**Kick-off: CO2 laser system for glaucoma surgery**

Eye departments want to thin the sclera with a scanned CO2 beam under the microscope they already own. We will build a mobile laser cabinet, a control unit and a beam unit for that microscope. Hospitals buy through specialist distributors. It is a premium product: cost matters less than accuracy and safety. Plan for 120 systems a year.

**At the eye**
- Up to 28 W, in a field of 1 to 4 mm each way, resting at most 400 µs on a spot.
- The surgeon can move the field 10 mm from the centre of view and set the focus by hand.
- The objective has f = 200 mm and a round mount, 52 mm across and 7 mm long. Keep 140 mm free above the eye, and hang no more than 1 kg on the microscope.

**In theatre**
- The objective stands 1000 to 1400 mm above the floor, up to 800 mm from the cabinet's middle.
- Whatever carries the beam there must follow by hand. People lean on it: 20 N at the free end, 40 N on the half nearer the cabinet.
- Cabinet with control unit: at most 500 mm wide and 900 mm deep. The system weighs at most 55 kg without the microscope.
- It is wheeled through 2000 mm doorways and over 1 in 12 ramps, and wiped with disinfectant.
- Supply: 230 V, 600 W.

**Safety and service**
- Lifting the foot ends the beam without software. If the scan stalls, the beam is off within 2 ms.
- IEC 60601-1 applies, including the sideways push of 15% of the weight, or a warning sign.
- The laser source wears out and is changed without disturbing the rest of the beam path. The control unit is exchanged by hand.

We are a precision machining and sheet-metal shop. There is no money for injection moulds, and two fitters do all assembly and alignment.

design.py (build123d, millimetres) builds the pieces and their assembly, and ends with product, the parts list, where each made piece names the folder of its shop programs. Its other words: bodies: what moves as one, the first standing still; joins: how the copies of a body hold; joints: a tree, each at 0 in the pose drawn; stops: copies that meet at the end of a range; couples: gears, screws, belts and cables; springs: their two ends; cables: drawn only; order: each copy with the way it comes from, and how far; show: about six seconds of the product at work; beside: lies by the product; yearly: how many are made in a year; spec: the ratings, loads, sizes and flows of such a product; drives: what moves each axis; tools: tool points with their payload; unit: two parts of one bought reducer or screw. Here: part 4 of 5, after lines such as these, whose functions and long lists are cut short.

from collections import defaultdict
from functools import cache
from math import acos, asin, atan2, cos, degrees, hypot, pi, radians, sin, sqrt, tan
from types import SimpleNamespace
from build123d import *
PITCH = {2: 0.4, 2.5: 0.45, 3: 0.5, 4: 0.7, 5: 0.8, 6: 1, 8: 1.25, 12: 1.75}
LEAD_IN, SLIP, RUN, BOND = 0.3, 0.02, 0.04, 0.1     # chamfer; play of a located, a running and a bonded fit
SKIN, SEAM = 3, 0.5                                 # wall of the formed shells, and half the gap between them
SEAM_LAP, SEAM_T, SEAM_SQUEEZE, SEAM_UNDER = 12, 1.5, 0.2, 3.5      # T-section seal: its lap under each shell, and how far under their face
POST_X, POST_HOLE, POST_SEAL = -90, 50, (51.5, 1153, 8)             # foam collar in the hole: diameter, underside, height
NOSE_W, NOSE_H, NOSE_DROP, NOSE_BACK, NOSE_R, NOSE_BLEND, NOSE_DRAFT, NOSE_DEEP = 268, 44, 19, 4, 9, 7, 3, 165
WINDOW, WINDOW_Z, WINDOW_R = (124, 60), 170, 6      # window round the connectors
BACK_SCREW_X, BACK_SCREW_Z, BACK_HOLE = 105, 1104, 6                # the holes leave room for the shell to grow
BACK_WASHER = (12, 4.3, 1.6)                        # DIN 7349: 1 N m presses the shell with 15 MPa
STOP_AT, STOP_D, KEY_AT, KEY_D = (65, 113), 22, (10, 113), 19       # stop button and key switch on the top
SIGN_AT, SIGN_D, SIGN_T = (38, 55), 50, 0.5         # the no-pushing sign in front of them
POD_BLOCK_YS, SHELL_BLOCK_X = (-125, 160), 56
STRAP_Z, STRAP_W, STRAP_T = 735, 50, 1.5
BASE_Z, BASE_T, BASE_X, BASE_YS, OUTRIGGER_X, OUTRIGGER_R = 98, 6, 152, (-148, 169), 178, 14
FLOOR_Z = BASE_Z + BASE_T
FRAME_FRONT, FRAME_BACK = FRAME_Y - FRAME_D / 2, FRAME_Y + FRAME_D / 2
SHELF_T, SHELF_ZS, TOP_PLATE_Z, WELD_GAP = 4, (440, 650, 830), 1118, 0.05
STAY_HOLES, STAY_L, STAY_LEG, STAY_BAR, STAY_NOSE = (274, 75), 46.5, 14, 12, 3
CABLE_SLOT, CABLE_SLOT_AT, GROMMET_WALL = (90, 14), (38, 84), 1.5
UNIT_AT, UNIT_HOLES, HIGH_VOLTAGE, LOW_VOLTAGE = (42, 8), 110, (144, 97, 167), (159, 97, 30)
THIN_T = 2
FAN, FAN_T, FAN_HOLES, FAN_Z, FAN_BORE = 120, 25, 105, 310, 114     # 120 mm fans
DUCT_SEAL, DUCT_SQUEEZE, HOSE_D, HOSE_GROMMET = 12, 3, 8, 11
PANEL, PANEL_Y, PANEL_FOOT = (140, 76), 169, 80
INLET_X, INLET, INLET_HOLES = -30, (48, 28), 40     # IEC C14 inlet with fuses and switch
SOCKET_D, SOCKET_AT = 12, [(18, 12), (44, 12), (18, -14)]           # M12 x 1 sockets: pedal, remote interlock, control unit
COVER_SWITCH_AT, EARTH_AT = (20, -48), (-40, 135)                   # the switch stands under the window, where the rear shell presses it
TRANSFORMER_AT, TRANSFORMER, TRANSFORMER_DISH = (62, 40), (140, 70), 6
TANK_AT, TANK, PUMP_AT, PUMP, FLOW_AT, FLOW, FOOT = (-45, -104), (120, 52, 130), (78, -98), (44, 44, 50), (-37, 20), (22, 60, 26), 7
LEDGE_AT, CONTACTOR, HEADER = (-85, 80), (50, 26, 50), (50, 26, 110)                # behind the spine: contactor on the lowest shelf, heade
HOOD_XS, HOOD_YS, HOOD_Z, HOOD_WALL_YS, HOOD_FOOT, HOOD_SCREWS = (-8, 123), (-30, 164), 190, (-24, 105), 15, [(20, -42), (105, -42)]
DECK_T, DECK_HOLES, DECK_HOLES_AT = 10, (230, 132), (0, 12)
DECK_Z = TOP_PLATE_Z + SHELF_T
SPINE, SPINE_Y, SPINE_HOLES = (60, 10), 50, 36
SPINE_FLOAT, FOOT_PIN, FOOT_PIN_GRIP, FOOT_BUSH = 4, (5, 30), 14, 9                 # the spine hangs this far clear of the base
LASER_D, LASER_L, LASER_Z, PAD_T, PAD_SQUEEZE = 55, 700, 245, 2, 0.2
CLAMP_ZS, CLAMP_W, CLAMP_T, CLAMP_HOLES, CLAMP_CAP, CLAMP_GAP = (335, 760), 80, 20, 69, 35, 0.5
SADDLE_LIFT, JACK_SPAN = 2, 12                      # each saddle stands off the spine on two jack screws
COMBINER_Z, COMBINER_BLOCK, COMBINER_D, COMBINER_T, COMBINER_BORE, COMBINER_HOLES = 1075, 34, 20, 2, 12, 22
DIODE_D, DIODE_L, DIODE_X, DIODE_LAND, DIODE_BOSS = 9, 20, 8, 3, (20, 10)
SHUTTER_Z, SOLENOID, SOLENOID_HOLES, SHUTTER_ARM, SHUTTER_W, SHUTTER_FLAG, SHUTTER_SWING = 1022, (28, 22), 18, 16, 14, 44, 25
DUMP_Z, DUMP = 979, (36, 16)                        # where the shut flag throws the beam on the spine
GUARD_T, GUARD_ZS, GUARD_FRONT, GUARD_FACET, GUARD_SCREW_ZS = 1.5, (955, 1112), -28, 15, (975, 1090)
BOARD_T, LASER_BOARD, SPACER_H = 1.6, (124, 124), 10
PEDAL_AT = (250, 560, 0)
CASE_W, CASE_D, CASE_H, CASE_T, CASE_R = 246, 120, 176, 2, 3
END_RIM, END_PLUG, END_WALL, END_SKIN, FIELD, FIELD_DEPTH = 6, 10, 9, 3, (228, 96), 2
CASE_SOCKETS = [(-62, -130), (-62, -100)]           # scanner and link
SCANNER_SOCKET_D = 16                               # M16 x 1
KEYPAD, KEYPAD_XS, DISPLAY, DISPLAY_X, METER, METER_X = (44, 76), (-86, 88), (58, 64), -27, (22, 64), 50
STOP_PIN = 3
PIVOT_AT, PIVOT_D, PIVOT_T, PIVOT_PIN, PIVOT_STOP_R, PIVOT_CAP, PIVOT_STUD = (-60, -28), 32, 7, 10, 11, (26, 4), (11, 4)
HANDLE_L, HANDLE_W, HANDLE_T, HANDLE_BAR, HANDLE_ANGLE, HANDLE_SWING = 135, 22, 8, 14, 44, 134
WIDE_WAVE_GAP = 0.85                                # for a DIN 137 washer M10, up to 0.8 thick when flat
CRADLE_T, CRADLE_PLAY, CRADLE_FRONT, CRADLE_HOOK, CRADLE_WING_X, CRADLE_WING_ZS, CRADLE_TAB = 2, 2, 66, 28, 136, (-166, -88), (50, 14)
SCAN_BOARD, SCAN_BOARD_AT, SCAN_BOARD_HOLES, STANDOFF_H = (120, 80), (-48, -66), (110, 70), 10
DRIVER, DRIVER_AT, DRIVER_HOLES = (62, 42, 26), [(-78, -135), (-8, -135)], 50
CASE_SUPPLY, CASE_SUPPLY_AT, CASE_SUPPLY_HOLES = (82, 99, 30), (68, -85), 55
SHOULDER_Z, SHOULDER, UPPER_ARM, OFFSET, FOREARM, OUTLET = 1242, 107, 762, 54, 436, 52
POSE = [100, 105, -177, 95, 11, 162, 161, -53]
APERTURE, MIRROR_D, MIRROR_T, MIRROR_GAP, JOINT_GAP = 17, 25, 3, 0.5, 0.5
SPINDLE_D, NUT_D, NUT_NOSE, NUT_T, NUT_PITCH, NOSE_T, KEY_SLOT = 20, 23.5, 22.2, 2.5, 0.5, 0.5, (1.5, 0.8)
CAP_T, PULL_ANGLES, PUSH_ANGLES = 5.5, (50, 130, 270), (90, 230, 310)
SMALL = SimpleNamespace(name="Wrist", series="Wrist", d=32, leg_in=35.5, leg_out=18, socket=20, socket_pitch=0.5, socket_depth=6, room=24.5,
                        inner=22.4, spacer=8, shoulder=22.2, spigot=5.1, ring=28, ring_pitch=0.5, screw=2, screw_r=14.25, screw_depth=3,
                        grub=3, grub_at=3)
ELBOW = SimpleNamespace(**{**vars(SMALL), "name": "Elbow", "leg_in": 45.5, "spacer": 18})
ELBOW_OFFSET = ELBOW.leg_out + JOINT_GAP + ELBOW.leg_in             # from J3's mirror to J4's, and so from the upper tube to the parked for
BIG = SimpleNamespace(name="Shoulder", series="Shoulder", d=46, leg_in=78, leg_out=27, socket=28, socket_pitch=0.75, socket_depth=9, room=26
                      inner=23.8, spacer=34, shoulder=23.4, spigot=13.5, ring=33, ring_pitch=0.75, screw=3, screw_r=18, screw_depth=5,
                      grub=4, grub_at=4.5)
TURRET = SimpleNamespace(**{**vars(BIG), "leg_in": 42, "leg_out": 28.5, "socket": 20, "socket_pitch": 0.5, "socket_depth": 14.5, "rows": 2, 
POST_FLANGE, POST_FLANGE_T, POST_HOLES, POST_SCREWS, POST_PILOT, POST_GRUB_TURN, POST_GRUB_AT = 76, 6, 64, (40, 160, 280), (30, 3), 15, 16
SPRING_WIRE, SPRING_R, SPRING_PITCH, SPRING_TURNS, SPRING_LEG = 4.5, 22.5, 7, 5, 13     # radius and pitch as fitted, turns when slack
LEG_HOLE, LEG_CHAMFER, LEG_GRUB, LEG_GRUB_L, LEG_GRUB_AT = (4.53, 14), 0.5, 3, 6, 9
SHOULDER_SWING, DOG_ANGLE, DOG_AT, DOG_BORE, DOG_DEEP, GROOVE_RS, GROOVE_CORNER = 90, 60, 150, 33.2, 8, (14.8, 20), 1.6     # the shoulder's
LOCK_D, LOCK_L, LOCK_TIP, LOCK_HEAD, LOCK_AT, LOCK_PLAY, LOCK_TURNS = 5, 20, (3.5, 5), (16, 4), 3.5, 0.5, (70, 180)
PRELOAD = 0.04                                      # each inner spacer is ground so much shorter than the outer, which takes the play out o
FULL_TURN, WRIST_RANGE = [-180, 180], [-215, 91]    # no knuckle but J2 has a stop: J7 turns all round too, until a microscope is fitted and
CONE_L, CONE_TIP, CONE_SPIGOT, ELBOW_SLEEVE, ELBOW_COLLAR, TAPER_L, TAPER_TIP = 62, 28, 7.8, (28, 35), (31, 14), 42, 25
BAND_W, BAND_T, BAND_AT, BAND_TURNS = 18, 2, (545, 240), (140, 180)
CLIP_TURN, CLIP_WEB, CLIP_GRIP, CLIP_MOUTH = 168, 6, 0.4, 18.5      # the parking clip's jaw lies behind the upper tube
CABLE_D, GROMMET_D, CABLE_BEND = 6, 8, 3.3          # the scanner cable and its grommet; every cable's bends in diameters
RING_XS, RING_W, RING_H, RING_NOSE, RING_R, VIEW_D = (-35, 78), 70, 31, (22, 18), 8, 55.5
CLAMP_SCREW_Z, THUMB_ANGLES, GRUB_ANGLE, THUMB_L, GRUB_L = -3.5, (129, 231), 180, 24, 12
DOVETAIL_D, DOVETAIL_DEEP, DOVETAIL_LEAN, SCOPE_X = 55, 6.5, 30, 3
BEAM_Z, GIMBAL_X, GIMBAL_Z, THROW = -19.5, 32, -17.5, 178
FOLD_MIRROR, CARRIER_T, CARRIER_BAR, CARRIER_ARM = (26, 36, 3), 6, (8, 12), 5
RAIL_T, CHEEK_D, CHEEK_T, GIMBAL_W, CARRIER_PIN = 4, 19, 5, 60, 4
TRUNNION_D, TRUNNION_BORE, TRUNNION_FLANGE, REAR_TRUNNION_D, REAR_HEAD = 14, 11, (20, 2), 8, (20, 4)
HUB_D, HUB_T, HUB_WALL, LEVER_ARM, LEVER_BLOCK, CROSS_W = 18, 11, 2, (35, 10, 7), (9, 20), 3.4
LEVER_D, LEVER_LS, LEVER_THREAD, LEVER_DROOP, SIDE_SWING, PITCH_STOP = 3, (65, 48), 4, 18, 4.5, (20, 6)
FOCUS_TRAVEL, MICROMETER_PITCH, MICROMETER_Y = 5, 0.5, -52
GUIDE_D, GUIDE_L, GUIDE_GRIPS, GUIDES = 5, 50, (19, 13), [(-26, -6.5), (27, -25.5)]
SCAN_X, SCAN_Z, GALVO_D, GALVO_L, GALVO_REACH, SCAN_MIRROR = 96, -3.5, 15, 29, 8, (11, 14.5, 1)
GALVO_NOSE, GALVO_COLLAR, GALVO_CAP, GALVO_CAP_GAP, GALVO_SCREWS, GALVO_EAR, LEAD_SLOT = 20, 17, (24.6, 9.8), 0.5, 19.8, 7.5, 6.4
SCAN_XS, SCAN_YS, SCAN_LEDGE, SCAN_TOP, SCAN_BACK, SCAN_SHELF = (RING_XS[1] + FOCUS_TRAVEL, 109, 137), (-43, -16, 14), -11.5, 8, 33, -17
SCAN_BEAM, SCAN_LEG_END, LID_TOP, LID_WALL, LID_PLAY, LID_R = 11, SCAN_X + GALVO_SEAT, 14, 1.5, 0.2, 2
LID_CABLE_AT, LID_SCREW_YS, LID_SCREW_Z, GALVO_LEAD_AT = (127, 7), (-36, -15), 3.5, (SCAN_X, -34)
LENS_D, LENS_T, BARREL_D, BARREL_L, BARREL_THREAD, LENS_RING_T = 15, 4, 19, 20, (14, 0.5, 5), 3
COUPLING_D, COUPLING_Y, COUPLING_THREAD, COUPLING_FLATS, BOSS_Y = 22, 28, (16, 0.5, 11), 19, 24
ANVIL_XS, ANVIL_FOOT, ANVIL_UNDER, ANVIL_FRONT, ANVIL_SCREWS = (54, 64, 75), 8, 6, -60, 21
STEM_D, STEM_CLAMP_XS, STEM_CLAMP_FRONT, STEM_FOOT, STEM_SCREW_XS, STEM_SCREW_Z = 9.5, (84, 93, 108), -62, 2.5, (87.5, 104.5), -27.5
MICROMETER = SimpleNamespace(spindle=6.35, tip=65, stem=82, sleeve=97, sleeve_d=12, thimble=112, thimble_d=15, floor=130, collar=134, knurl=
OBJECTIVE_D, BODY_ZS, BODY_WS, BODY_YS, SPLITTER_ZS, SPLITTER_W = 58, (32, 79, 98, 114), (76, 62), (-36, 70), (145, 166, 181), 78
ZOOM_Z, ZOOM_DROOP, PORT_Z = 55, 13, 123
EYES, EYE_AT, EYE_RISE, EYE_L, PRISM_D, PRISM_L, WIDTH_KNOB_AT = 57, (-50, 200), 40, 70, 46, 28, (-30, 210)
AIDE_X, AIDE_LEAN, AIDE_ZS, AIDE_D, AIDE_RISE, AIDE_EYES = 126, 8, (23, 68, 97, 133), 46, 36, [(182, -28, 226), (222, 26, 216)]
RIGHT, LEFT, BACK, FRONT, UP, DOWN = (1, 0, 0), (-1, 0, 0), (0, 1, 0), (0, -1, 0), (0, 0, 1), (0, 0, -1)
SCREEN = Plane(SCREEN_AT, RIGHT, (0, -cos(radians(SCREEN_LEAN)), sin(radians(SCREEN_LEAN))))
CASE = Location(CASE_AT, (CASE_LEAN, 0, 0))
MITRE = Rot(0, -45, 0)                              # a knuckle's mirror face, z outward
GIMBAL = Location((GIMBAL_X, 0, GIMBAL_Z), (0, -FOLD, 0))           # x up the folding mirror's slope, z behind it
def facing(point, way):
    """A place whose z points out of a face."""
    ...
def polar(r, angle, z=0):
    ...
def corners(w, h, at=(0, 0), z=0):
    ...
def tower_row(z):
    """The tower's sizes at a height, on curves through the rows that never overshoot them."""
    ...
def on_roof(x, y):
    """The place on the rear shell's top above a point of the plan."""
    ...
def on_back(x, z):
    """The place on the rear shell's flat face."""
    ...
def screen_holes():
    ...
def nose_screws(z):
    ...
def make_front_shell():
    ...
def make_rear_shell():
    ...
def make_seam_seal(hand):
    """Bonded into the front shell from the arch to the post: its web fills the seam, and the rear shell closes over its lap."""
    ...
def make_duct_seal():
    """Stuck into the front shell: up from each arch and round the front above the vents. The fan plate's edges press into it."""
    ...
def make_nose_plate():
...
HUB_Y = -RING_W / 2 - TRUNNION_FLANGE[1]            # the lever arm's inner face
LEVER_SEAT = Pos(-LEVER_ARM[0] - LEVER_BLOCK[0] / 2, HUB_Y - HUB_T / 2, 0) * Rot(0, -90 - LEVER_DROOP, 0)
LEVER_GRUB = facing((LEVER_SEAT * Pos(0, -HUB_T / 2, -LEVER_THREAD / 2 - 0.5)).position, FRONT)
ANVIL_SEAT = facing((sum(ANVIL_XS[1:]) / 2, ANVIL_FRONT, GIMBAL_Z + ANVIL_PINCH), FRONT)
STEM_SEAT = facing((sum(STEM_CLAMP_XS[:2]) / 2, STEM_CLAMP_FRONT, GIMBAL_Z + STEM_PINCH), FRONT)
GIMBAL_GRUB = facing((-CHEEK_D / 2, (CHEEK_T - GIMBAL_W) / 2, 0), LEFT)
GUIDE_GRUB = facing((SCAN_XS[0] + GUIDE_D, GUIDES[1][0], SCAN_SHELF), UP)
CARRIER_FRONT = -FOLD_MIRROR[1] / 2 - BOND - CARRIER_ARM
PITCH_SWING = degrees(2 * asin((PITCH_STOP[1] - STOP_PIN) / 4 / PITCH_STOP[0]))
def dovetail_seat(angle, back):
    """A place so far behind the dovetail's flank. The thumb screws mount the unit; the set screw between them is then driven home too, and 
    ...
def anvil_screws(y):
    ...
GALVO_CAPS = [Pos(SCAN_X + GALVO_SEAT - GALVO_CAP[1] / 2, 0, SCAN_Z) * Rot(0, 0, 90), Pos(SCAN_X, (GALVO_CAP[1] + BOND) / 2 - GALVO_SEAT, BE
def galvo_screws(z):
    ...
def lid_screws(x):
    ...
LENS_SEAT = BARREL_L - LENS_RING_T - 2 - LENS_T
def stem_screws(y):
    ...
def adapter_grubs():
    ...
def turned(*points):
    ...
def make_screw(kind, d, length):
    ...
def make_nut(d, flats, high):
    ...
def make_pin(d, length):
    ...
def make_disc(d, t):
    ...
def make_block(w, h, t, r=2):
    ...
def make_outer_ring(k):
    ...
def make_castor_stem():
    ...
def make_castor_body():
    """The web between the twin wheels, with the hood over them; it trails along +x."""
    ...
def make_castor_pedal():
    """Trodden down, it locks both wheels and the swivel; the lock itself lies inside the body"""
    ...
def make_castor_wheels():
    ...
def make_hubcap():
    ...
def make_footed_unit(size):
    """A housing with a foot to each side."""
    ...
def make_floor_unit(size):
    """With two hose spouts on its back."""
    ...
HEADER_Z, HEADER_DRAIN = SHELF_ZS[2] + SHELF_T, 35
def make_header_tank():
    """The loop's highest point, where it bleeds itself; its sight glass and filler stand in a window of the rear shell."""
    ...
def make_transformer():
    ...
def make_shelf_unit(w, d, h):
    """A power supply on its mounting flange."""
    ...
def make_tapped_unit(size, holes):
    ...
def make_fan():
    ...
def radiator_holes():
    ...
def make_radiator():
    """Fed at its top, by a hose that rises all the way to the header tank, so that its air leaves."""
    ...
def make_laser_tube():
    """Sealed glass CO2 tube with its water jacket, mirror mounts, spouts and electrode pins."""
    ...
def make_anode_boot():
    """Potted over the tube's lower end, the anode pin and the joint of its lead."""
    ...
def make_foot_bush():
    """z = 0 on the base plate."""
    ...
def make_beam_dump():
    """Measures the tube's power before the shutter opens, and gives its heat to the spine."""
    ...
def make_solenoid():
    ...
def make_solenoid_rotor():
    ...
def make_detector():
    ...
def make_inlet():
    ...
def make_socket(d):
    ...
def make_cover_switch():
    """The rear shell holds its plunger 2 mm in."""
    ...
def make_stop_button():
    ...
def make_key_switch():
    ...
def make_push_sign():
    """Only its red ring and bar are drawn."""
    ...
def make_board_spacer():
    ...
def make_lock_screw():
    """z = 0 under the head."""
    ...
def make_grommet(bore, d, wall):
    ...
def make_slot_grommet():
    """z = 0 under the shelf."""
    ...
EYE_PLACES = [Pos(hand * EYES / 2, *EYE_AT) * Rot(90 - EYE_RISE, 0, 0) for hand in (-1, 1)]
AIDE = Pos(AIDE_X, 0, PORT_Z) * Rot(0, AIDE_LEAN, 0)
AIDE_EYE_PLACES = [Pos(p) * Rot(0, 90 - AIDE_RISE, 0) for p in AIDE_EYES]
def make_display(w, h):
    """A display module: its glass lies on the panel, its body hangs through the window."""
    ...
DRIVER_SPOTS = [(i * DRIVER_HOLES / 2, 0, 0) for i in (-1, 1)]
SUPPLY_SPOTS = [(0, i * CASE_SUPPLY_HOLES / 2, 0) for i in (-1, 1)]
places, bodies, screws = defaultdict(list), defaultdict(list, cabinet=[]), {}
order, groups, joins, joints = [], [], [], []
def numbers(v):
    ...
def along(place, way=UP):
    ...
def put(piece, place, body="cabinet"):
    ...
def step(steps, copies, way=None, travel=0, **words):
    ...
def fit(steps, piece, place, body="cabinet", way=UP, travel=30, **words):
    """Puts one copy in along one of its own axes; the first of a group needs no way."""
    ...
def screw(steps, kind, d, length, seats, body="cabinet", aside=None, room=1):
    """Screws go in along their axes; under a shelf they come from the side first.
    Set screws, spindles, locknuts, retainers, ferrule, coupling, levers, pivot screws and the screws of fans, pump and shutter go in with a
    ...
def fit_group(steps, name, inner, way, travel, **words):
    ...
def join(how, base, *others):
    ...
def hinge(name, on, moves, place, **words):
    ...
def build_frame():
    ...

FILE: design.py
def build_supplies():
    for n, z in enumerate(SHELF_ZS, 1):
        join("snap", f"Shelf-{n}", fit(order, "Slot grommet", Pos(*CABLE_SLOT_AT, z), travel=10))
    for seat in hose_holes():
        join("snap", "Fan plate-1", fit(order, "Hose grommet", FAN_PLATE * seat, travel=6))
    fit(order, "Transformer", Pos(*TRANSFORMER_AT, FLOOR_Z), way=None, path=[[0, 0, 110], [-10, 0, 0], [0, 260, 0]])
    screw(order, "Cap screw", 6, 70, [Pos(*TRANSFORMER_AT, FLOOR_Z + TRANSFORMER[1] - TRANSFORMER_DISH)], aside=[120, 0, 0], room=6)
    for name, (at, size) in reversed(FLOOR_UNITS.items()):
        behind = at[1] > FRAME_FRONT
        fit(order, name, Pos(*at, FLOOR_Z), way=None, path=[[0, 0, 110], [0, 260, 0]] if behind else [[0, -200, 0]])
        screw(order, "Cap screw", 4, 8, [Pos(*p, FLOOR_Z + 3) for p in feet(at, size)], **({"aside": [0, 250, 0], "room": 110} if behind else {}))
    for name, z in (("Earth tag", FLOOR_Z), ("Toothed washer", FLOOR_Z + 1)):
        fit(order, name, Pos(*EARTH_AT, z), travel=10)
    screw(order, "Cap screw", 4, 8, [Pos(*EARTH_AT, FLOOR_Z + 1.5)])
    fit(order, "Mains hood", Pos(), way=None, path=[[0, 0, 110], [0, 260, 0]])
    screw(order, "Button screw", 4, 6, [Pos(*p, FLOOR_Z + GUARD_T) for p in HOOD_SCREWS], aside=[0, 250, 0], room=110)
    join("snap", "Base plate-1", *step(order, [put("Foot bush", Pos(*p, FLOOR_Z)) for p in SPINE_ENDS], UP, 10))
    fit(order, "Radiator", FAN_PLATE * Pos(0, 0, THIN_T))
    for x in FAN_XS:
        fit(order, "Fan", FAN_PLATE * Pos(x, 0, 0) * Rot(180, 0, 0))
    screw(order, "Cap screw", 4, 30, [FAN_PLATE * Pos(p) * Rot(180, 0, 0) * Pos(0, 0, FAN_T) for p in radiator_holes()])
    for name, z in zip(("High-voltage supply", "24 V supply"), SHELF_ZS):
        fit(order, name, Pos(*UNIT_AT, z + SHELF_T), way=FRONT, travel=150)
        for p in corners(UNIT_HOLES, UNIT_HOLES, UNIT_AT, z + SHELF_T + 1.5):
            screw(order, "Button screw", 4, 6, [Pos(p)], aside=[0, p.Y - UNIT_AT[1], 0])
    spots = corners(UNIT_HOLES, UNIT_HOLES, UNIT_AT, SHELF_ZS[2] + SHELF_T)
    step(order, [put("Board spacer", Pos(p)) for p in spots], UP, 10)
    fit(order, "Laser board", LASER_BOARD_AT)
    screw(order, "Button screw", 4, 6, [Pos(p) * Pos(0, 0, SPACER_H + BOARD_T) for p in spots], room=20)
    fit(order, "Mains inlet", CONNECTORS * Pos(INLET_X, 0, 0), travel=35)
    screw(order, "Button screw", 3, 6, [CONNECTORS * Pos(INLET_X, i * INLET_HOLES / 2, 2) for i in (-1, 1)])
    step(order, [*[put("Socket", CONNECTORS * Pos(at)) for at in SOCKET_AT], put("Cover switch", CONNECTORS * Pos(COVER_SWITCH_AT))], BACK, 25)


def build_laser():
    """Spine and deck are lowered into the frame with shutter and combiner. The tube follows from the left in its clamps, as at each change, and is lined up in place."""
    bench, clamped = [], []
    spine = fit(bench, "Spine", Pos())
    join("press", spine, *step(bench, [put("Dowel 5x30", Pos(*p, FLOOR_Z + SPINE_FLOAT + FOOT_PIN_GRIP - FOOT_PIN[1])) for p in SPINE_ENDS], DOWN, 20))
    screw(bench, "Set screw", 6, SPINE[1] + SADDLE_LIFT, [jack for z in CLAMP_ZS for jack in spine_jacks(z)])
    tube = fit(clamped, "Laser tube", Pos(POST_X, 0, LASER_Z))
    pads = step(clamped, [put("Tube pad", Pos(POST_X, 0, z - CLAMP_T / 2)) for z in CLAMP_ZS], in_place="wound")
    join("glue", tube, *pads, fit(clamped, "Anode boot", Pos(POST_X, 0, LASER_Z), way=DOWN, travel=40))
    for z, pad in zip(CLAMP_ZS, pads):
        fit(clamped, "Tube saddle", Pos(POST_X, 0, z), way=BACK, travel=40)
        join("clamp", pad, fit(clamped, "Tube cap", Pos(POST_X, 0, z), way=FRONT, travel=40))
        screw(clamped, "Cap screw", 4, 25, [facing((POST_X + i * CLAMP_HOLES / 2, -14, z), FRONT) for i in (-1, 1)])
    fit(bench, "Beam dump", facing((POST_X, SPINE_Y, DUMP_Z), FRONT), travel=20)
    step(bench, [put("Shutter solenoid", SHUTTER), put("Solenoid rotor", SHUTTER, "shutter")], FRONT, 20)
    screw(bench, "Button screw", 3, 14, spine_unit_holes())
    fit(bench, "Shutter blade", SHUTTER * Pos(0, 0, 2), "shutter")
    screw(bench, "Button screw", 3, 6, [SHUTTER * Pos(0, 0, 2 + GUARD_T)], "shutter")
    hinge("shutter", "cabinet", "shutter", SHUTTER, range=[0, SHUTTER_SWING])
    fit(bench, "Deck", Pos(0, 0, DECK_Z))
    screw(bench, "Cap screw", 5, 20, [Pos(*p, DECK_Z + DECK_T) for p in SPINE_ENDS])
    optics, centre = [], Pos(POST_X, 0, COMBINER_Z)
    block = fit(optics, "Combiner block", centre)
    join("glue", block, fit(optics, "Combiner", centre * COMBINER_FACE * Pos(0, 0, -COMBINER_T), travel=5))
    join("glue", block, fit(optics, "Aiming laser", centre * facing((DIODE_X, 0, 0), RIGHT)))
    screw(optics, "Set screw", 3, 5, [centre * s * Pos(0, 0, 5 - (DIODE_BOSS[0] - DIODE_D) / 2) for s in diode_screws()])
    fit_group(bench, "combiner", optics, FRONT, 90)
    screw(bench, "Cap screw", 3, 10, [Pos(POST_X, i * COMBINER_HOLES / 2, DECK_Z + DECK_T - POST_PILOT[1] - 4) for i in (-1, 1)])
    guard, wall = [], facing((POST_X - GUARD_W / 2, 0, COMBINER_Z), RIGHT)
    sheet = fit(guard, "Beam guard", Pos(POST_X, 0, 0))
    join("snap", sheet, fit(guard, "Grommet", facing((POST_X + GUARD_W / 2 + GUARD_T, 0, COMBINER_Z), RIGHT), travel=6))
    fit(guard, "Power detector", wall, travel=12)
    screw(guard, "Button screw", 4, 6, [wall * Rot(180, 0, 0) * Pos(0, 0, GUARD_T)])
    fit_group(bench, "guard", guard, FRONT, 110)
    screw(bench, "Button screw", 3, 6, [facing((POST_X + i * (GUARD_W / 2 + GUARD_T), SPINE_ENDS[0][1], z), (i, 0, 0)) for i in (-1, 1) for z in GUARD_SCREW_ZS])
    fit_group(order, "laser", bench, UP, DECK_Z - FLOOR_Z + 20)
    screw(order, "Cap screw", 4, 14, [Pos(p) for p in corners(*DECK_HOLES, DECK_HOLES_AT, DECK_Z + DECK_T)])
    fit_group(order, "clamped tube", clamped, LEFT, 120)
    screw(order, "Button screw", 5, 25, [facing(p, BACK) for z in CLAMP_ZS for p in spine_clamp_holes(z)])
    for name, z in (("Contactor", SHELF_ZS[0] + SHELF_T), ("Header tank", HEADER_Z)):
        fit(order, name, Pos(*LEDGE_AT, z), way=BACK, travel=40)
        screw(order, "Cap screw", 4, 8, [Pos(*p, z + 3) for p in feet(LEDGE_AT, HEADER)])
    for z in (z + SHELF_T for z in SHELF_ZS):
        for side in (Rot(0, 0, 0), Rot(0, 0, 180)):
            fit(order, "Flank stay", side * Pos(tower_row(z)[0] - SEAM_UNDER - SEAM_T, 0, z), way=RIGHT, travel=50)
            screw(order, "Button screw", 4, 6, [side * Pos(p) for p in corners(*STAY_HOLES, z=z + THIN_T)[2:]], aside=along(side, (50, 0, 0)))


def fit_lock(steps, name, place, turn, z, body):
    """A lock screw, backed off from its joint's inner spacer; a nylon patch on its thread keeps it there."""
    seat = place * radial(BIG.shoulder / 2 + LOCK_PLAY + LOCK_L, turn, z)
    fit(steps, "Lock screw", seat, name, travel=LOCK_L + 2)
    joints.append({"name": name, "type": "screw", "on": body, "moves": name, "at": numbers(seat.position), "axis": along(seat, DOWN), "pitch": PITCH[LOCK_D],
                   "range": [-360 * LOCK_L / PITCH[LOCK_D], LOCK_SWING], "comes_out": True})


def build_post():
    """The first knuckle's long spindle goes down through the post's bearings, and takes its locknut from below."""
    post, turret, (low, high), knuckle = [], [], POST_BEARINGS, KNUCKLES[0]
    housing = fit(post, "Base post", POST)
    for z in (low, high - BIG.width):
        seat = POST * Pos(0, 0, z)
        step(post, [put("Shoulder inner ring", seat, LINKS[0]), put("Shoulder outer ring", seat)], UP, POST_H)
        if z == low:
            fit(post, "Post inner spacer", seat * Pos(0, 0, BIG.width + PRELOAD / 2), LINKS[0], travel=POST_H)
            fit(post, "Post outer spacer", seat * Pos(0, 0, BIG.width) * Rot(0, 0, LOCK_TURNS[0]), travel=POST_H)
    fit_lock(post, "J1 lock", POST, LOCK_TURNS[0], POST_LOCK_Z, "cabinet")
    fit(post, "Shoulder retainer", POST * Pos(0, 0, high), travel=10)
    screw(post, "Set screw", BIG.grub, 6, [POST * g for g in socket_grubs(BIG.race - BOND + 12, POST_H - POST_GRUB_AT, POST_GRUB_TURN)])
    fit(turret, "Turret knuckle", knuckle, LINKS[0])
    fit(turret, "Post spindle", POST, LINKS[0], DOWN)
    fit(turret, "Shoulder retainer", knuckle * Pos(0, 0, -bearing_end(TURRET)) * Rot(180, 0, 0), LINKS[0], travel=POST_H + 5)
    fit_group(post, LINKS[0], turret, UP, POST_H)
    fit(post, "Locknut", POST * Pos(0, 0, low) * Rot(180, 0, 0), LINKS[0], travel=15)
    fit_group(order, "post", post, UP, 30)
    screw(order, "Cap screw", 5, 14, [POST * Pos(polar(POST_HOLES / 2, a, POST_FLANGE_T)) for a in POST_SCREWS], room=SHOULDER_Z - DECK_Z)
    join("glue", housing, *step(order, [put("Post seal", Pos(POST_X, 0, POST_SEAL[1]))], in_place="wound"))


def glue_blocks(steps, shell, spots, way):
    for spot in spots:
        block = []
        name = fit(block, "Glue block", spot)
        join("press", name, fit(block, "Insert M4", spot * Rot(180, 0, 0), travel=10))      # knurled, and melted in
        fit_group(steps, name.lower(), block, way, 10)
        join("glue", shell, name)
    return [facing((s.position.X, s.position.Y, BASE_Z), DOWN) for s in spots]


def build_skin():
    holes, floor = screen_holes()
    for side, piece, y in ((-1, "Front shell", SHELL_BLOCK_YS[0]), (1, "Rear shell", SHELL_BLOCK_YS[1])):
        half = []
        shell = fit(half, piece, Pos())
        seats = glue_blocks(half, shell, [Pos(hand * SHELL_BLOCK_X, y, FLOOR_Z) * Rot(0, 0, -90 if side > 0 else 0) for hand in (-1, 1)], (0, -side, 0))
        if side < 0:
            join("glue", shell, *step(half, [put(name, Pos()) for name in ("Left seam seal", "Right seam seal")], BACK, 20))
            join("glue", shell, fit(half, "Duct seal", Pos(), way=BACK, travel=100))
            join("glue", shell, fit(half, "Nose plate", CASE * Pos(0, 0, -NOSE_DROP - SKIN - BOND - SHELF_T), way=None, path=[along(CASE, (0, 0, -10)), along(CASE, (0, 150, 0))]))
        for name, at, d in (("Stop button", STOP_AT, STOP_D), ("Key switch", KEY_AT, KEY_D)) if side > 0 else ():
            fit(half, name, on_roof(*at), travel=40)
            fit(half, name + " nut", on_roof(*at) * Pos(0, 0, -SKIN - BOND - 4), way=DOWN, travel=40)
        if side > 0:
            join("glue", shell, fit(half, "Push sign", on_roof(*SIGN_AT), travel=10))
        fit_group(order, piece.lower(), half, (0, side, 0), 260)
        screw(order, "Button screw", 4, 12, seats)
        if side < 0:
            screen = fit(order, "Screen", floor)
            screw(order, "Button screw", 4, 10, [h * Rot(180, 0, 0) * Pos(0, 0, SKIN + THIN_T) for h in holes])
            join("glue", screen, fit(order, "Bezel", SCREEN.location))      # on double-sided tape
    for x in (-BACK_SCREW_X, BACK_SCREW_X):
        fit(order, "Wide washer", on_back(x, BACK_SCREW_Z), travel=5)
        screw(order, "Button screw", 4, 10, [on_back(x, BACK_SCREW_Z) * Pos(0, 0, BACK_WASHER[2])])
    for hand, piece, bead in ((-1, "Left pod", "Left bead"), (1, "Right pod", "Right bead")):
        pod = []
        shell = fit(pod, piece, Pos())
        join("glue", shell, fit(pod, bead, Pos(), way=(-hand, 0, 0), travel=10))
        seats = glue_blocks(pod, shell, [Pos(hand * x, y, FLOOR_Z) * Rot(0, 0, 90 - 90 * hand) for x, y in POD_BLOCKS], (-hand, 0, 0))
        fit_group(order, piece.lower(), pod, None, 0, path=[[0, 0, 82], [hand * 130, 0, 0]])
        screw(order, "Button screw", 4, 12, seats, room=50)


def case_wall(x, z):
    """A place on the inside of the control unit's back."""
    return CASE * facing((x, -CASE_T, z), FRONT)


def build_control_unit():
    cradle = fit(order, "Cradle", CASE, way=FRONT, travel=60)
    screw(order, "Button screw", 5, 10, [CASE * p for p in nose_screws(CRADLE_T - NOSE_DROP)])
    strap = step(order, [put("Strap", Pos(0, 0, STRAP_Z))], in_place="tied")[0]
    join("tie", strap, cradle, "Rear shell-1")      # drawn tight and closed by its hook-and-loop ends
    case, back, top = [], [], []
    fit(case, "Case wrap", CASE)
    for (y, z), name in zip(CASE_SOCKETS, ("Scanner socket", "Socket")):
        fit(case, name, CASE * facing((CASE_W / 2, y, z), RIGHT), travel=18)
        fit(case, name + " nut", CASE * facing((CASE_W / 2 - CASE_T, y, z), LEFT), travel=16)
    sides = [CASE * Plane.YZ.location * Pos(*PIVOT_AT, hand * CASE_W / 2) for hand in (1, -1)]
    flips = [Rot(0, 0, 0), Rot(0, 180, 0)]
    for side, flip in zip(sides, flips):
        seat = side * Rot(0, 0, -HANDLE_ANGLE - HANDLE_SWING / 2) * flip
        pivot = fit(case, "Handle pivot", seat, travel=14)
        join("press", pivot, fit(case, "Dowel 3x10", seat * Pos(0, PIVOT_STOP_R, 0.2), travel=12))
        fit(case, "Pivot nut", seat * Rot(180, 0, 0) * Pos(0, 0, CASE_T), travel=12)
    panel = fit(top, "Top panel", TOP_PANEL)
    for x in KEYPAD_XS:
        join("glue", panel, fit(top, "Keypad", TOP_PANEL * Pos(x, 0, -FIELD_DEPTH)))
    for name, x in (("Display", DISPLAY_X), ("Power display", METER_X)):
        join("glue", panel, fit(top, name, TOP_PANEL * Pos(x, 0, -FIELD_DEPTH), travel=20))
    fit_group(case, "top panel", top, along(CASE), 30)
    fit(case, "Bottom panel", CASE * Pos(0, -CASE_D / 2, -CASE_H), way=DOWN)
    seats = [[CASE * Pos(0, 0, z) * p for z in CASE_SCREW_ZS for p in some] for some in (case_screws()[:4], case_screws()[4:])]
    screw(case, "Button screw", 3, 6, seats[0])
    plate = fit(back, "Case back", CASE)
    spots = [case_wall(p.X, p.Y) for p in corners(*SCAN_BOARD_HOLES, SCAN_BOARD_AT)]
    join("press", plate, *step(back, [put("Standoff", s * Pos(0, 0, -CASE_T)) for s in spots], along(CASE, BACK), 15))
    fit(back, "Scan board", case_wall(*SCAN_BOARD_AT) * Pos(0, 0, STANDOFF_H))
    screw(back, "Button screw", 3, 6, [s * Pos(0, 0, STANDOFF_H + BOARD_T) for s in spots])
    for at in DRIVER_AT:
        fit(back, "Servo driver", case_wall(*at))
    fit(back, "15 V converter", case_wall(*CASE_SUPPLY_AT))
    screw(back, "Button screw", 3, 6, [CASE * facing((x, 0, z), BACK) for x, z in case_unit_holes()])
    fit_group(case, "case back", back, along(CASE, BACK), 50)
    screw(case, "Button screw", 3, 6, seats[1])
    hubs = [side * Rot(0, 0, -HANDLE_ANGLE) * flip * Pos(0, 0, PIVOT_T) for side, flip in zip(sides, flips)]
    for hub in hubs:
        fit(case, "Handle arm", hub, "handle", travel=12)
        fit(case, "Wave washer M10", hub * Pos(0, 0, HANDLE_T + (WIDE_WAVE_GAP - 0.5) / 2), travel=5)
        fit(case, "Pivot cap", hub * Pos(0, 0, HANDLE_T + WIDE_WAVE_GAP), travel=5)
        screw(case, "Countersunk screw", 4, 10, [hub * Pos(0, 0, HANDLE_T + WIDE_WAVE_GAP + PIVOT_CAP[1] - 0.07)])
    fit(case, "Handle bar", hubs[0] * Pos(0, -HANDLE_L, -PIVOT_T - CASE_W / 2) * Rot(0, 90, 0) * Rot(90, 0, 0), "handle", travel=20)
    screw(case, "Cap screw", 3, 12, [hub * Pos(i * HANDLE_W / 4, -HANDLE_L, HANDLE_T - 3.2) for hub in hubs for i in (-1, 1)], "handle")
    hinge("handle", "cabinet", "handle", hubs[1], range=[0, HANDLE_SWING], holds_by=["Wave washer M10-1", "Handle arm-1"])
    fit_group(order, "control unit", case, None, 0, path=[along(CASE, (0, 0, 75)), along(CASE, (0, -140, 0))])
    join("rests", cradle, "Bottom panel-1")


def plug_in():
    pedal, remote, link = (CONNECTORS * Pos(at) for at in SOCKET_AT)
    fit(order, "Shorting plug", remote, travel=15)
    for seat in (pedal, link):
        fit(order, "Straight plug", seat, travel=15)
    for (y, z), name in zip(CASE_SOCKETS, ("Scanner plug", "Angled plug")):
        fit(order, name, CASE * facing((CASE_W / 2, y, z), RIGHT), travel=15)


def build_knuckle(k, place, before, body):
    """A knuckle with its bearing cartridge, ready to go onto the link before."""
    cartridge, steps = [], []
    fit(cartridge, k.name + " spindle", place, before)
    for row in range(k.rows):
        seat = place * Pos(0, 0, row * k.width + k.spacer * (row == k.rows - 1) - bearing_end(k))
        step(cartridge, [put(k.series + " inner ring", seat, before), put(k.series + " outer ring", seat, body)], along(place), k.leg_in)
        if row == k.rows - 2:
            fit(cartridge, k.name + " inner spacer", seat * Pos(0, 0, k.width + PRELOAD / 2), before, travel=k.leg_in)
            fit(cartridge, k.name + " outer spacer", seat * Pos(0, 0, k.width) * Rot(0, 0, LOCK_TURNS[1]), body, travel=k.leg_in)
    fit(cartridge, "Locknut", place * Pos(0, 0, -k.seat), before, travel=5)
    fit(steps, k.name + " knuckle", place, body)
    fit_group(steps, body + " bearings", cartridge, along(place, DOWN), k.leg_in)
    fit(steps, k.series + " retainer", place * Pos(0, 0, -bearing_end(k)) * Rot(180, 0, 0), body, travel=20)
    return steps


def fit_mirror(k, place, body):
    """Three screws pull the mirror's cap onto its gasket, and three push it."""
    cap = []
    join("glue", fit(cap, k.series + " cap", place * MITRE, body), fit(cap, "Mirror", place * MITRE, body, DOWN, 6),
         fit(cap, "Mirror gasket", place * MITRE * Pos(0, 0, -MIRROR_GAP), body, DOWN, 5))
    push, pull = (6, 8) if k.series == SMALL.series else (5, 10)
    screw(cap, "Set screw", k.screw, push, [place * MITRE * Pos(polar(k.screw_r, a, push - MIRROR_GAP)) for a in PUSH_ANGLES], body)
    fit_group(order, body + " mirror", cap, along(place * MITRE), 10)
    screw(order, "Cap screw", k.screw, pull, [place * MITRE * Pos(polar(k.screw_r, a, CAP_T)) for a in PULL_ANGLES], body)


def beyond(place, distance):
    """The place that far along a knuckle's outgoing beam, z pointing on."""
    return place * Pos(distance, 0, 0) * Rot(0, 90, 0)


def set_screws(seats, d, length, radius, body):
    """Set screws driven from their seats until they bear on a spigot."""
    return screw(order, "Set screw", d, length, [s * Pos(0, 0, length - radius) for s in seats], body)


def lock_socket(k, place, body):
    wall = (k.d - k.socket) // 2
    set_screws([place * g for g in grubs(k)], k.grub, wall - wall % 2, wall, body)


def build_tube(n, k, cone, tube, sleeve, start, length, band):
    link, body, place = [], LINKS[n], KNUCKLES[n]
    end = beyond(place, length - KNUCKLE_SIZES[n + 1].leg_in - JOINT_GAP)
    first = fit(link, cone, beyond(place, k.leg_out), body)
    middle = fit(link, tube, beyond(place, start), body)
    if k is BIG:
        join("glue", middle, fit(link, "Parking clip", band * Rot(0, 0, CLIP_TURN - BAND_TURNS[0]), body, travel=length - BAND_AT[0]))
    join("glue", middle, first, fit(link, sleeve, end, body))
    fit_group(order, body + " tube", link, along(place, RIGHT), 15)
    lock_socket(k, place, body)
    if k is SMALL:
        join("tie", middle, step(order, [put(tube + " band", band, body)], in_place="wound")[0])
    return end

def build_arm():
    steps = {n: build_knuckle(KNUCKLE_SIZES[n], KNUCKLES[n], LINKS[n - 1], LINKS[n]) for n in range(1, 7)}

    def onto(n, travel=10):
        fit_group(order, LINKS[n], steps[n], along(KNUCKLES[n]), travel)
        fit_mirror(KNUCKLE_SIZES[n], KNUCKLES[n], LINKS[n])

    fit_mirror(TURRET, KNUCKLES[0], LINKS[0])
    join("glue", "Shoulder knuckle-1", fit(steps[1], "Spring cover", KNUCKLES[1], LINKS[1], DOWN, BIG.leg_in))
    fit_lock(steps[1], "J2 lock", KNUCKLES[1], LOCK_TURNS[1], SHOULDER_LOCK_Z, LINKS[1])
    balancer = []
    fit(balancer, "Balance spring", SPRING_SEATS[0], LINKS[0])
    for seat, body, host in zip(SPRING_SEATS, LINKS, ("Turret knuckle-1", "Shoulder knuckle-1")):
        join("glue", host, *step(balancer, [put("Spring seat", seat, body)], along(seat * LEG_MOUTH, DOWN), SPRING_LEG + 2))
        screw(balancer, "Set screw", LEG_GRUB, LEG_GRUB_L, [seat * LEG_GRUB_SEAT], body)
    fit_group(steps[1], "balancer", balancer, along(KNUCKLES[1], DOWN), BIG.leg_in)
    onto(1, 15)
    lock_socket(TURRET, KNUCKLES[0], LINKS[0])
    end = build_tube(1, BIG, "Shoulder cone", "Upper tube", "Elbow sleeve", UPPER_START, UPPER_ARM, BANDS[0])
    onto(2)
    set_screws([end * g for g in socket_grubs(ELBOW_SLEEVE[0], -SMALL.grub_at)], SMALL.grub, 4, (ELBOW_SLEEVE[0] - SPINDLE_D) / 2, LINKS[1])
    onto(3)
    lock_socket(ELBOW, KNUCKLES[2], LINKS[2])
    end = build_tube(3, SMALL, "Forearm cone", "Forearm tube", "Wrist sleeve", FORE_START, FOREARM, BANDS[1])
    onto(4)
    set_screws([end * g for g in socket_grubs(SMALL.d, -SMALL.grub_at)], SMALL.grub, 6, (SMALL.d - SPINDLE_D) / 2, LINKS[3])
    for n in (5, 6):
        onto(n)
        lock_socket(SMALL, KNUCKLES[n - 1], LINKS[n - 1])
    outlet, end = [], beyond(KNUCKLES[6], SMALL.leg_out)
    for piece in ("Arm outlet", "Union nut", "Outlet ferrule"):
        fit(outlet, piece, end, LINKS[6], travel=25)
    fit_group(order, "outlet", outlet, along(end), 10)
    lock_socket(SMALL, KNUCKLES[6], LINKS[6])
    for n, (link, place, k) in enumerate(zip(LINKS, KNUCKLES, KNUCKLE_SIZES)):
        span = {1: [SPRING_WOUND - SHOULDER_SWING, SPRING_WOUND + SHOULDER_SWING], 6: WRIST_RANGE}.get(n, FULL_TURN)
        words = {"after": {"J3": -90, "J5": 180}} if n == 3 else {}     # the elbow turns all round, turned away from the parking clip and with the wrist swung clear
        hinge(f"J{n + 1}", (["cabinet"] + LINKS)[n], link, place * Pos(0, 0, -(k.seat + bearing_end(k)) / 2) if n else POST * Pos(0, 0, sum(POST_BEARINGS) / 2),
              range=span, holds_by="hand", **words)


def build_beam_unit():
    b, tilt, hub = BEAM_UNIT, BEAM_UNIT * GIMBAL, BEAM_UNIT * Pos(GIMBAL_X, 0, GIMBAL_Z)
    scanner, lens, unit, cradle, carrier, head = [], [], [], [], [], LINKS[6]
    block = fit(scanner, "Scanner block", b, head)
    for name, place in GALVOS.items():
        motor = []
        rotor = step(motor, [put("Galvanometer", Plane(place.position, along(b), along(place)).location, head), put("Galvanometer rotor", place, name)])[1]
        join("glue", rotor, fit(motor, "Scan mirror", place * Rot(0, -90, 0), name, DOWN, 5))
        fit_group(scanner, name + " motor", motor, along(place), 45)
        hinge(name, head, name, place, range=[-20, 20])
    for n, place in enumerate(GALVO_CAPS, 1):
        join("clamp", f"Galvanometer-{n}", fit(scanner, "Galvanometer cap", b * place, head, travel=15))
        screw(scanner, "Cap screw", 2, 12, [b * place * s for s in galvo_screws(GALVO_EAR)], head)
    barrel = b * facing((SCAN_XS[0], 0, BEAM_Z), LEFT)
    join("press", block, *step(scanner, [put("Guide pin", b * facing((SCAN_XS[0] + grip, *at), LEFT), head) for at, grip in zip(GUIDES, GUIDE_GRIPS)], along(b, LEFT), 25))
    screw(scanner, "Set screw", 3, 5, [b * GUIDE_GRUB * Pos(0, 0, -1)], head)
    lid = []
    cover = fit(lid, "Scanner cover", b, head)
    join("snap", cover, fit(lid, "Grommet", b * facing((LID_CABLE_AT[0], SCAN_YS[2], LID_CABLE_AT[1]), BACK), head, travel=6))
    fit_group(scanner, "scanner cover", lid, along(b), 30)
    screw(scanner, "Cap screw", 2, 5, [b * s for s in lid_screws(SCAN_XS[0])], head)
    fit(lens, "Lens barrel", barrel, head)
    fit(lens, "Lens", barrel * Pos(0, 0, LENS_SEAT), head, travel=12)
    fit(lens, "Lens ring", barrel * Pos(0, 0, LENS_SEAT + LENS_T), head, travel=8)
    fit_group(scanner, "lens", lens, along(barrel), 8)
    fit(scanner, "Coupling", b * facing((SCAN_X, BOSS_Y, SCAN_Z), BACK), head, travel=15)
    fit(scanner, "Stem clamp", b, head, FRONT, 10)
    screw(scanner, "Cap screw", 3, 8, [b * s for s in stem_screws(SCAN_YS[0] - STEM_FOOT)], head)

    holder = fit(carrier, "Mirror carrier", tilt, "carrier")
    join("glue", holder, fit(carrier, "Folding mirror", tilt * Pos(CARRIER_BAR[0] - BOND - FOLD_MIRROR[0] / 2, 0, -FOLD_MIRROR[2] / 2), "carrier", LEFT, 10))
    fit(carrier, "Wave washer M4", tilt * facing((CARRIER_BAR[1], 0, 0), RIGHT), "carrier", travel=3)
    fit(cradle, "Gimbal", tilt, "gimbal")
    fit_group(cradle, "mirror carrier", carrier, along(tilt, LEFT), 30)
    fit(cradle, "Carrier pin", tilt * facing((CARRIER_BAR[1], 0, 0), RIGHT), "carrier", travel=10)
    plate = fit(unit, "Ring plate", b, "ring plate")
    fit_group(unit, "gimbal", cradle, along(b, DOWN), 35)
    rear = hub * facing((0, RING_W / 2, 0), BACK)
    fit(unit, "Front trunnion", hub * facing((0, -RING_W / 2, 0), FRONT), "gimbal", travel=15)
    fit(unit, "Thrust washer", hub * facing((0, GIMBAL_W / 2, 0), BACK), "gimbal", way=None, path=[along(b, (0, 0, -25))])
    fit(unit, "Wave washer M8", rear, "gimbal", travel=3)
    fit(unit, "Rear trunnion", rear, "gimbal", travel=15)
    screw(unit, "Set screw", 2.5, 3, [tilt * GIMBAL_GRUB * Pos(0, 0, 3 - (CHEEK_D - TRUNNION_D + SLIP) / 2)], "gimbal")
    join("press", plate, fit(unit, "Dowel 3x10", hub * facing((-PITCH_STOP[0], 5 - RING_W / 2, 0), FRONT), "ring plate", travel=8))
    fit(unit, "Lever arm", hub, "gimbal", FRONT, 12)
    screw(unit, "Set screw", 3, 3, [hub * Pos(0, HUB_Y - HUB_T / 2 + 1, 3 + (TRUNNION_D - SLIP) / 2)], "gimbal")
    fit(unit, "Side lever", tilt * facing((0, CARRIER_FRONT, 0), FRONT), "carrier", travel=32)
    fit(unit, "Pitch lever", hub * LEVER_SEAT, "gimbal", travel=8)
    screw(unit, "Set screw", 2, 4, [hub * LEVER_GRUB], "gimbal")
    fit(unit, "Anvil", b, "ring plate", FRONT, 10)
    screw(unit, "Cap screw", 3, 8, [b * s for s in anvil_screws(3 - RING_W / 2 - ANVIL_FOOT)], "ring plate")
    fit_group(unit, "scan head", scanner, along(b, RIGHT), 40)
    gauge = b * facing((0, MICROMETER_Y, GIMBAL_Z), RIGHT)
    step(unit, [put("Micrometer spindle", gauge, "ring plate"), put("Micrometer sleeve", gauge, head), put("Micrometer thimble", gauge, "thimble")], along(gauge), 35)
    screw(unit, "Cap screw", 2.5, 12, [b * STEM_SEAT * Pos(0, 0, -2.5)], head)
    screw(unit, "Cap screw", 2.5, 12, [b * ANVIL_SEAT * Pos(0, 0, -2.5)], "ring plate")
    join("clamp", "Anvil-1", "Micrometer spindle-1")
    join("clamp", "Stem clamp-1", "Micrometer sleeve-1")
    fit_group(order, "beam unit", unit, along(b, FRONT), 15)
    joints.append({"name": "focus", "type": "slide", "on": head, "moves": "ring plate", "at": numbers((b * Pos(RING_XS[1], *GUIDES[0])).position),
                   "axis": along(b, RIGHT), "range": [-FOCUS_TRAVEL, FOCUS_TRAVEL]})
    turns = 360 * FOCUS_TRAVEL / MICROMETER_PITCH
    hinge("micrometer", "ring plate", "thimble", gauge * Pos(0, 0, MICROMETER.floor), range=[-turns, turns])
    hinge("pitch", "ring plate", "gimbal", hub * facing((0, 0, 0), BACK), range=[-PITCH_SWING, PITCH_SWING], holds_by=["Wave washer M8-1", "Ring plate-1"])
    hinge("side", "gimbal", "carrier", tilt * facing((CARRIER_BAR[1], 0, 0), RIGHT), range=[-SIDE_SWING, SIDE_SWING], holds_by=["Wave washer M4-1", "Gimbal-1"])

    m = b * Pos(SCOPE_X, 0, 0)
    scope = [put(name, m, "ring plate") for name in ("Objective", "Microscope body", "Beam splitter", "Binocular", "Aide bridge", "Aide collar", "Aide binocular")]
    scope += [put("Eyepiece", m * p, "ring plate") for p in EYE_PLACES + AIDE_EYE_PLACES]
    scope += [put("Zoom knob", m * Rot(0, 0, a) * Pos(BODY_WS[0] / 2, 0, ZOOM_Z) * Rot(0, 90, 0), "ring plate") for a in (0, 180)]
    scope += [put("Aide tube", m * AIDE * Pos(0, 0, AIDE_ZS[0]), "ring plate"), put("Width knob", m * facing((EYES / 2 + PRISM_D / 2 - 2, *WIDTH_KNOB_AT), RIGHT), "ring plate")]
    fit(order, "Adapter", m, "ring plate", way=None, path=[along(b, (-SCOPE_X, 0, 0)), along(b, (0, 0, 12))])
    for angle in THUMB_ANGLES:
        fit(order, "Thumb screw", b * dovetail_seat(angle, THUMB_L), "ring plate", travel=15)
    fit(order, "Dovetail screw", b * dovetail_seat(GRUB_ANGLE, GRUB_L), "ring plate", travel=15)
    step(order, scope, along(b), 10)
    screw(order, "Set screw", 3, 5, [m * g for g in adapter_grubs()], "ring plate")


FAN_PLATE = facing((0, FRAME_FRONT, FAN_Z), FRONT)
CONNECTORS = Plane((0, PANEL_Y, WINDOW_Z), LEFT, BACK).location
SHUTTER = facing((POST_X, SPINE_Y - SOLENOID[1], SHUTTER_Z), FRONT)
LASER_BOARD_AT = Pos(*UNIT_AT, SHELF_ZS[2] + SHELF_T + SPACER_H)
TOP_PANEL = CASE * Pos(0, -CASE_D / 2, 0)
POST = Pos(POST_X, 0, DECK_Z + DECK_T)
PEDAL = Pos(PEDAL_AT) * Rot(0, 0, 180)
LINKS = ["turret", "upper arm", "elbow", "forearm", "wrist", "hand", "scanner"]
KNUCKLE_SIZES = [TURRET, BIG] + [ELBOW] * 2 + [SMALL] * 3
KNUCKLES = [Pos(POST_X, 0, SHOULDER_Z) * Rot(0, 0, POSE[0])]
for reach, turn in zip((SHOULDER, UPPER_ARM, ELBOW_OFFSET, FOREARM, OFFSET, OFFSET), POSE[1:]):
    KNUCKLES.append(beyond(KNUCKLES[-1], reach) * Rot(0, 0, turn))
BEAM_UNIT = beyond(KNUCKLES[6], OUTLET) * Rot(0, 0, POSE[7]) * Rot(-90, 0, 0) * Pos(-SCAN_X, -COUPLING_Y, -SCAN_Z)
SPRING_SEATS = [place * flat * Rot(0, 0, -SEAT_TURN) for place, flat in zip(KNUCKLES, (TURRET_FLAT, SHOULDER_FLAT))]
LOCK_SWING = 360 * LOCK_PLAY / PITCH[LOCK_D]
BANDS = [beyond(KNUCKLES[n], at) * Rot(0, 0, turn) for n, at, turn in zip((1, 3), BAND_AT, BAND_TURNS)]
GALVOS = {"scan X": BEAM_UNIT * Plane((SCAN_X, 0, SCAN_Z), (0, 1, -1), RIGHT).location,
          "scan Y": BEAM_UNIT * Plane((SCAN_X, 0, BEAM_Z), (-1, 0, 1), FRONT).location}

build_frame()
build_supplies()
build_laser()
build_post()
build_skin()
build_control_unit()
build_arm()
build_beam_unit()
step(order, [put("Pedal", PEDAL)], UP, 20)
plug_in()


def copies(piece, shape):
    return [place * shape for place in places[piece]]


if __name__ == "__main__":
    assembly = Compound(children=[
        *copies("Base plate", make_base_plate()),  # Base plate
        *copies("Upright", make_upright()),  # Upright
        *copies("Shelf", make_shelf()),  # Shelf
        *copies("Top plate", make_top_plate()),  # Top plate
        *copies("Fan plate", make_fan_plate()),  # Fan plate
        *copies("Screen bracket", make_screen_bracket()),  # Screen bracket
        *copies("Connector plate", make_connector_plate()),  # Connector plate
        *copies("Hubcap", make_hubcap()),  # Hubcap
        *copies("Castor stem", make_castor_stem()),  # Castor stem
        *copies("Castor body", make_castor_body()),  # Castor body
        *copies("Castor wheels", make_castor_wheels()),  # Castor wheels
        *copies("Castor pedal", make_castor_pedal()),  # Castor pedal
        *copies("Castor nut", make_nut(12, 18, 10.8)),  # Castor nut
        *copies("Slot grommet", make_slot_grommet()),  # Slot grommet
        *copies("Hose grommet", make_grommet(HOSE_D, HOSE_GROMMET, THIN_T)),  # Hose grommet
        *copies("Transformer", make_transformer()),  # Transformer
        *copies("Cap screw M6x70", make_screw(*screws["Cap screw M6x70"])),  # Cap screw M6x70
        *copies("Flow switch", make_floor_unit(FLOW)),  # Flow switch
        *copies("Cap screw M4x8", make_screw(*screws["Cap screw M4x8"])),  # Cap screw M4x8
        *copies("Pump", make_floor_unit(PUMP)),  # Pump
        *copies("Tank", make_floor_unit(TANK)),  # Tank
        *copies("Earth tag", ring(9, 4.3, 1)),  # Earth tag
        *copies("Toothed washer", ring(8, 4.3, 0.5)),  # Toothed washer
        *copies("Mains hood", make_mains_hood()),  # Mains hood
        *copies("Foot bush", make_foot_bush()),  # Foot bush
        *copies("Radiator", make_radiator()),  # Radiator
        *copies("Fan", make_fan()),  # Fan
        *copies("Cap screw M4x30", make_screw(*screws["Cap screw M4x30"])),  # Cap screw M4x30
        *copies("High-voltage supply", make_shelf_unit(*HIGH_VOLTAGE)),  # High-voltage supply
        *copies("Button screw M4x6", make_screw(*screws["Button screw M4x6"])),  # Button screw M4x6
        *copies("24 V supply", make_shelf_unit(*LOW_VOLTAGE)),  # 24 V supply
        *copies("Board spacer", make_board_spacer()),  # Board spacer
        *copies("Laser board", make_laser_board()),  # Laser board
        *copies("Mains inlet", make_inlet()),  # Mains inlet
        *copies("Button screw M3x6", make_screw(*screws["Button screw M3x6"])),  # Button screw M3x6
        *copies("Socket", make_socket(SOCKET_D)),  # Socket
        *copies("Cover switch", make_cover_switch()),  # Cover switch
        *copies("Spine", make_spine()),  # Spine
        *copies("Dowel 5x30", make_pin(*FOOT_PIN)),  # Dowel 5x30
        *copies("Set screw M6x12", make_screw(*screws["Set screw M6x12"])),  # Set screw M6x12
        *copies("Tube saddle", make_tube_saddle()),  # Tube saddle
        *copies("Button screw M5x25", make_screw(*screws["Button screw M5x25"])),  # Button screw M5x25
        *copies("Laser tube", make_laser_tube()),  # Laser tube
        *copies("Anode boot", make_anode_boot()),  # Anode boot
        *copies("Tube pad", ring(LASER_D + 2 * (PAD_T + PAD_SQUEEZE), LASER_D, CLAMP_T)),  # Tube pad
        *copies("Tube cap", make_tube_cap()),  # Tube cap
        *copies("Cap screw M4x25", make_screw(*screws["Cap screw M4x25"])),  # Cap screw M4x25
        *copies("Beam dump", make_beam_dump()),  # Beam dump
        *copies("Shutter solenoid", make_solenoid()),  # Shutter solenoid
        *copies("Solenoid rotor", make_solenoid_rotor()),  # Solenoid rotor
        *copies("Button screw M3x14", make_screw(*screws["Button screw M3x14"])),  # Button screw M3x14
        *copies("Shutter blade", make_shutter_blade()),  # Shutter blade
        *copies("Deck", make_deck()),  # Deck
        *copies("Cap screw M5x20", make_screw(*screws["Cap screw M5x20"])),  # Cap screw M5x20
        *copies("Combiner block", make_combiner_block()),  # Combiner block
        *copies("Combiner", make_disc(COMBINER_D, COMBINER_T)),  # Combiner
        *copies("Aiming laser", make_disc(DIODE_D, DIODE_L)),  # Aiming laser
        *copies("Set screw M3x5", make_screw(*screws["Set screw M3x5"])),  # Set screw M3x5
        *copies("Cap screw M3x10", make_screw(*screws["Cap screw M3x10"])),  # Cap screw M3x10
        *copies("Beam guard", make_beam_guard()),  # Beam guard
        *copies("Grommet", make_grommet(CABLE_D, GROMMET_D, LID_WALL)),  # Grommet
        *copies("Power detector", make_detector()),  # Power detector
        *copies("Cap screw M4x14", make_screw(*screws["Cap screw M4x14"])),  # Cap screw M4x14
        *copies("Contactor", make_footed_unit(CONTACTOR)),  # Contactor
        *copies("Header tank", make_header_tank()),  # Header tank
        *copies("Flank stay", make_flank_stay()),  # Flank stay
        *copies("Base post", make_base_post()),  # Base post
        *copies("Post inner spacer", make_post_inner_spacer()),  # Post inner spacer
        *copies("Post outer spacer", make_post_outer_spacer()),  # Post outer spacer
        *copies("Lock screw", make_lock_screw()),  # Lock screw
        *copies("Turret knuckle", make_turret_knuckle()),  # Turret knuckle
        *copies("Post spindle", make_post_spindle()),  # Post spindle
        *copies("Set screw M4x6", make_screw(*screws["Set screw M4x6"])),  # Set screw M4x6
        *copies("Post seal", ring(POST_SEAL[0], BIG.d, POST_SEAL[2])),  # Post seal
        *copies("Cap screw M5x14", make_screw(*screws["Cap screw M5x14"])),  # Cap screw M5x14
        *copies("Front shell", make_front_shell()),  # Front shell
        *copies("Left seam seal", make_seam_seal(-1)),  # Left seam seal
        *copies("Right seam seal", make_seam_seal(1)),  # Right seam seal
        *copies("Duct seal", make_duct_seal()),  # Duct seal
        *copies("Nose plate", make_nose_plate()),  # Nose plate
        *copies("Glue block", make_glue_block()),  # Glue block
        *copies("Insert M4", turned((4, 0), (5, 0), (5, -8), (4, -8))),  # Insert M4
        *copies("Button screw M4x12", make_screw(*screws["Button screw M4x12"])),  # Button screw M4x12
        *copies("Screen", make_screen()),  # Screen
        *copies("Button screw M4x10", make_screw(*screws["Button screw M4x10"])),  # Button screw M4x10
        *copies("Bezel", make_bezel()),  # Bezel
        *copies("Rear shell", make_rear_shell()),  # Rear shell
        *copies("Stop button", make_stop_button()),  # Stop button
        *copies("Stop button nut", make_nut(STOP_D, 27, 4)),  # Stop button nut
        *copies("Key switch", make_key_switch()),  # Key switch
        *copies("Key switch nut", make_nut(KEY_D, 22, 4)),  # Key switch nut
        *copies("Push sign", make_push_sign()),  # Push sign
        *copies("Wide washer", ring(*BACK_WASHER)),  # Wide washer
        *copies("Left pod", make_left_pod()),  # Left pod
        *copies("Left bead", make_left_bead()),  # Left bead
        *copies("Right pod", make_right_pod()),  # Right pod
        *copies("Right bead", make_right_bead()),  # Right bead
        *copies("Cradle", make_cradle()),  # Cradle
        *copies("Button screw M5x10", make_screw(*screws["Button screw M5x10"])),  # Button screw M5x10
        *copies("Strap", make_strap()),  # Strap
        *copies("Case wrap", make_case_wrap()),  # Case wrap
        *copies("Socket nut", make_nut(12, 18, 6)),  # Socket nut
        *copies("Scanner socket", make_socket(SCANNER_SOCKET_D)),  # Scanner socket
        *copies("Scanner socket nut", make_nut(SCANNER_SOCKET_D, 19, 3)),  # Scanner socket nut
        *copies("Handle pivot", make_handle_pivot()),  # Handle pivot
        *copies("Dowel 3x10", make_pin(STOP_PIN, 10)),  # Dowel 3x10
        *copies("Pivot nut", make_nut(8, 13, 6.8)),  # Pivot nut
        *copies("Top panel", make_top_panel()),  # Top panel
        *copies("Keypad", make_block(*KEYPAD, 1, 4)),  # Keypad
        *copies("Display", make_display(*DISPLAY)),  # Display
        *copies("Power display", make_display(*METER)),  # Power display
        *copies("Bottom panel", make_bottom_panel()),  # Bottom panel
        *copies("Case back", make_case_back()),  # Case back
        *copies("Standoff", ring(4.2, 3, STANDOFF_H + CASE_T)),  # Standoff
        *copies("Scan board", make_scan_board()),  # Scan board
        *copies("Servo driver", make_tapped_unit(DRIVER, DRIVER_SPOTS)),  # Servo driver
        *copies("15 V converter", make_tapped_unit(CASE_SUPPLY, SUPPLY_SPOTS)),  # 15 V converter
        *copies("Handle arm", make_handle_arm()),  # Handle arm
        *copies("Wave washer M10", ring(20, 10.5, 0.5)),  # Wave washer M10
        *copies("Pivot cap", make_pivot_cap()),  # Pivot cap
        *copies("Countersunk screw M4x10", make_screw(*screws["Countersunk screw M4x10"])),  # Countersunk screw M4x10
        *copies("Handle bar", make_handle_bar()),  # Handle bar
        *copies("Cap screw M3x12", make_screw(*screws["Cap screw M3x12"])),  # Cap screw M3x12
        *copies("Shoulder spindle", make_shoulder_spindle()),  # Shoulder spindle
        *copies("Shoulder inner ring", ring(BIG.inner, SPINDLE_D, BIG.width)),  # Shoulder inner ring
        *copies("Shoulder outer ring", make_outer_ring(BIG)),  # Shoulder outer ring
        *copies("Shoulder inner spacer", make_shoulder_inner_spacer()),  # Shoulder inner spacer
        *copies("Shoulder outer spacer", make_shoulder_outer_spacer()),  # Shoulder outer spacer
        *copies("Locknut", make_locknut()),  # Locknut
        *copies("Shoulder knuckle", make_shoulder_knuckle()),  # Shoulder knuckle
        *copies("Shoulder retainer", make_shoulder_retainer()),  # Shoulder retainer
        *copies("Shoulder cap", make_shoulder_cap()),  # Shoulder cap
        *copies("Mirror", make_disc(MIRROR_D, MIRROR_T)),  # Mirror
        *copies("Mirror gasket", make_mirror_gasket()),  # Mirror gasket
        *copies("Elbow spindle", make_elbow_spindle()),  # Elbow spindle
        *copies("Elbow inner spacer", make_elbow_inner_spacer()),  # Elbow inner spacer
        *copies("Elbow outer spacer", make_elbow_outer_spacer()),  # Elbow outer spacer

        *copies("Elbow knuckle", make_elbow_knuckle()),  # Elbow knuckle
        *copies("Wrist spindle", make_wrist_spindle()),  # Wrist spindle
        *copies("Wrist inner ring", ring(SMALL.inner, SPINDLE_D, SMALL.width)),  # Wrist inner ring
        *copies("Wrist outer ring", make_outer_ring(SMALL)),  # Wrist outer ring
        *copies("Wrist inner spacer", make_wrist_inner_spacer()),  # Wrist inner spacer
        *copies("Wrist outer spacer", make_wrist_outer_spacer()),  # Wrist outer spacer
        *copies("Wrist knuckle", make_wrist_knuckle()),  # Wrist knuckle
        *copies("Wrist retainer", make_wrist_retainer()),  # Wrist retainer
        *copies("Wrist cap", make_wrist_cap()),  # Wrist cap
        *copies("Set screw M2x6", make_screw(*screws["Set screw M2x6"])),  # Set screw M2x6
        *copies("Cap screw M2x8", make_screw(*screws["Cap screw M2x8"])),  # Cap screw M2x8
        *copies("Balance spring", make_balance_spring()),  # Balance spring
        *copies("Spring seat", make_spring_seat()),  # Spring seat
        *copies("Spring cover", make_spring_cover()),  # Spring cover
        *copies("Set screw M4x12", make_screw(*screws["Set screw M4x12"])),  # Set screw M4x12
        *copies("Shoulder cone", make_shoulder_cone()),  # Shoulder cone
        *copies("Upper tube", make_upper_tube()),  # Upper tube
        *copies("Elbow sleeve", make_elbow_sleeve()),  # Elbow sleeve
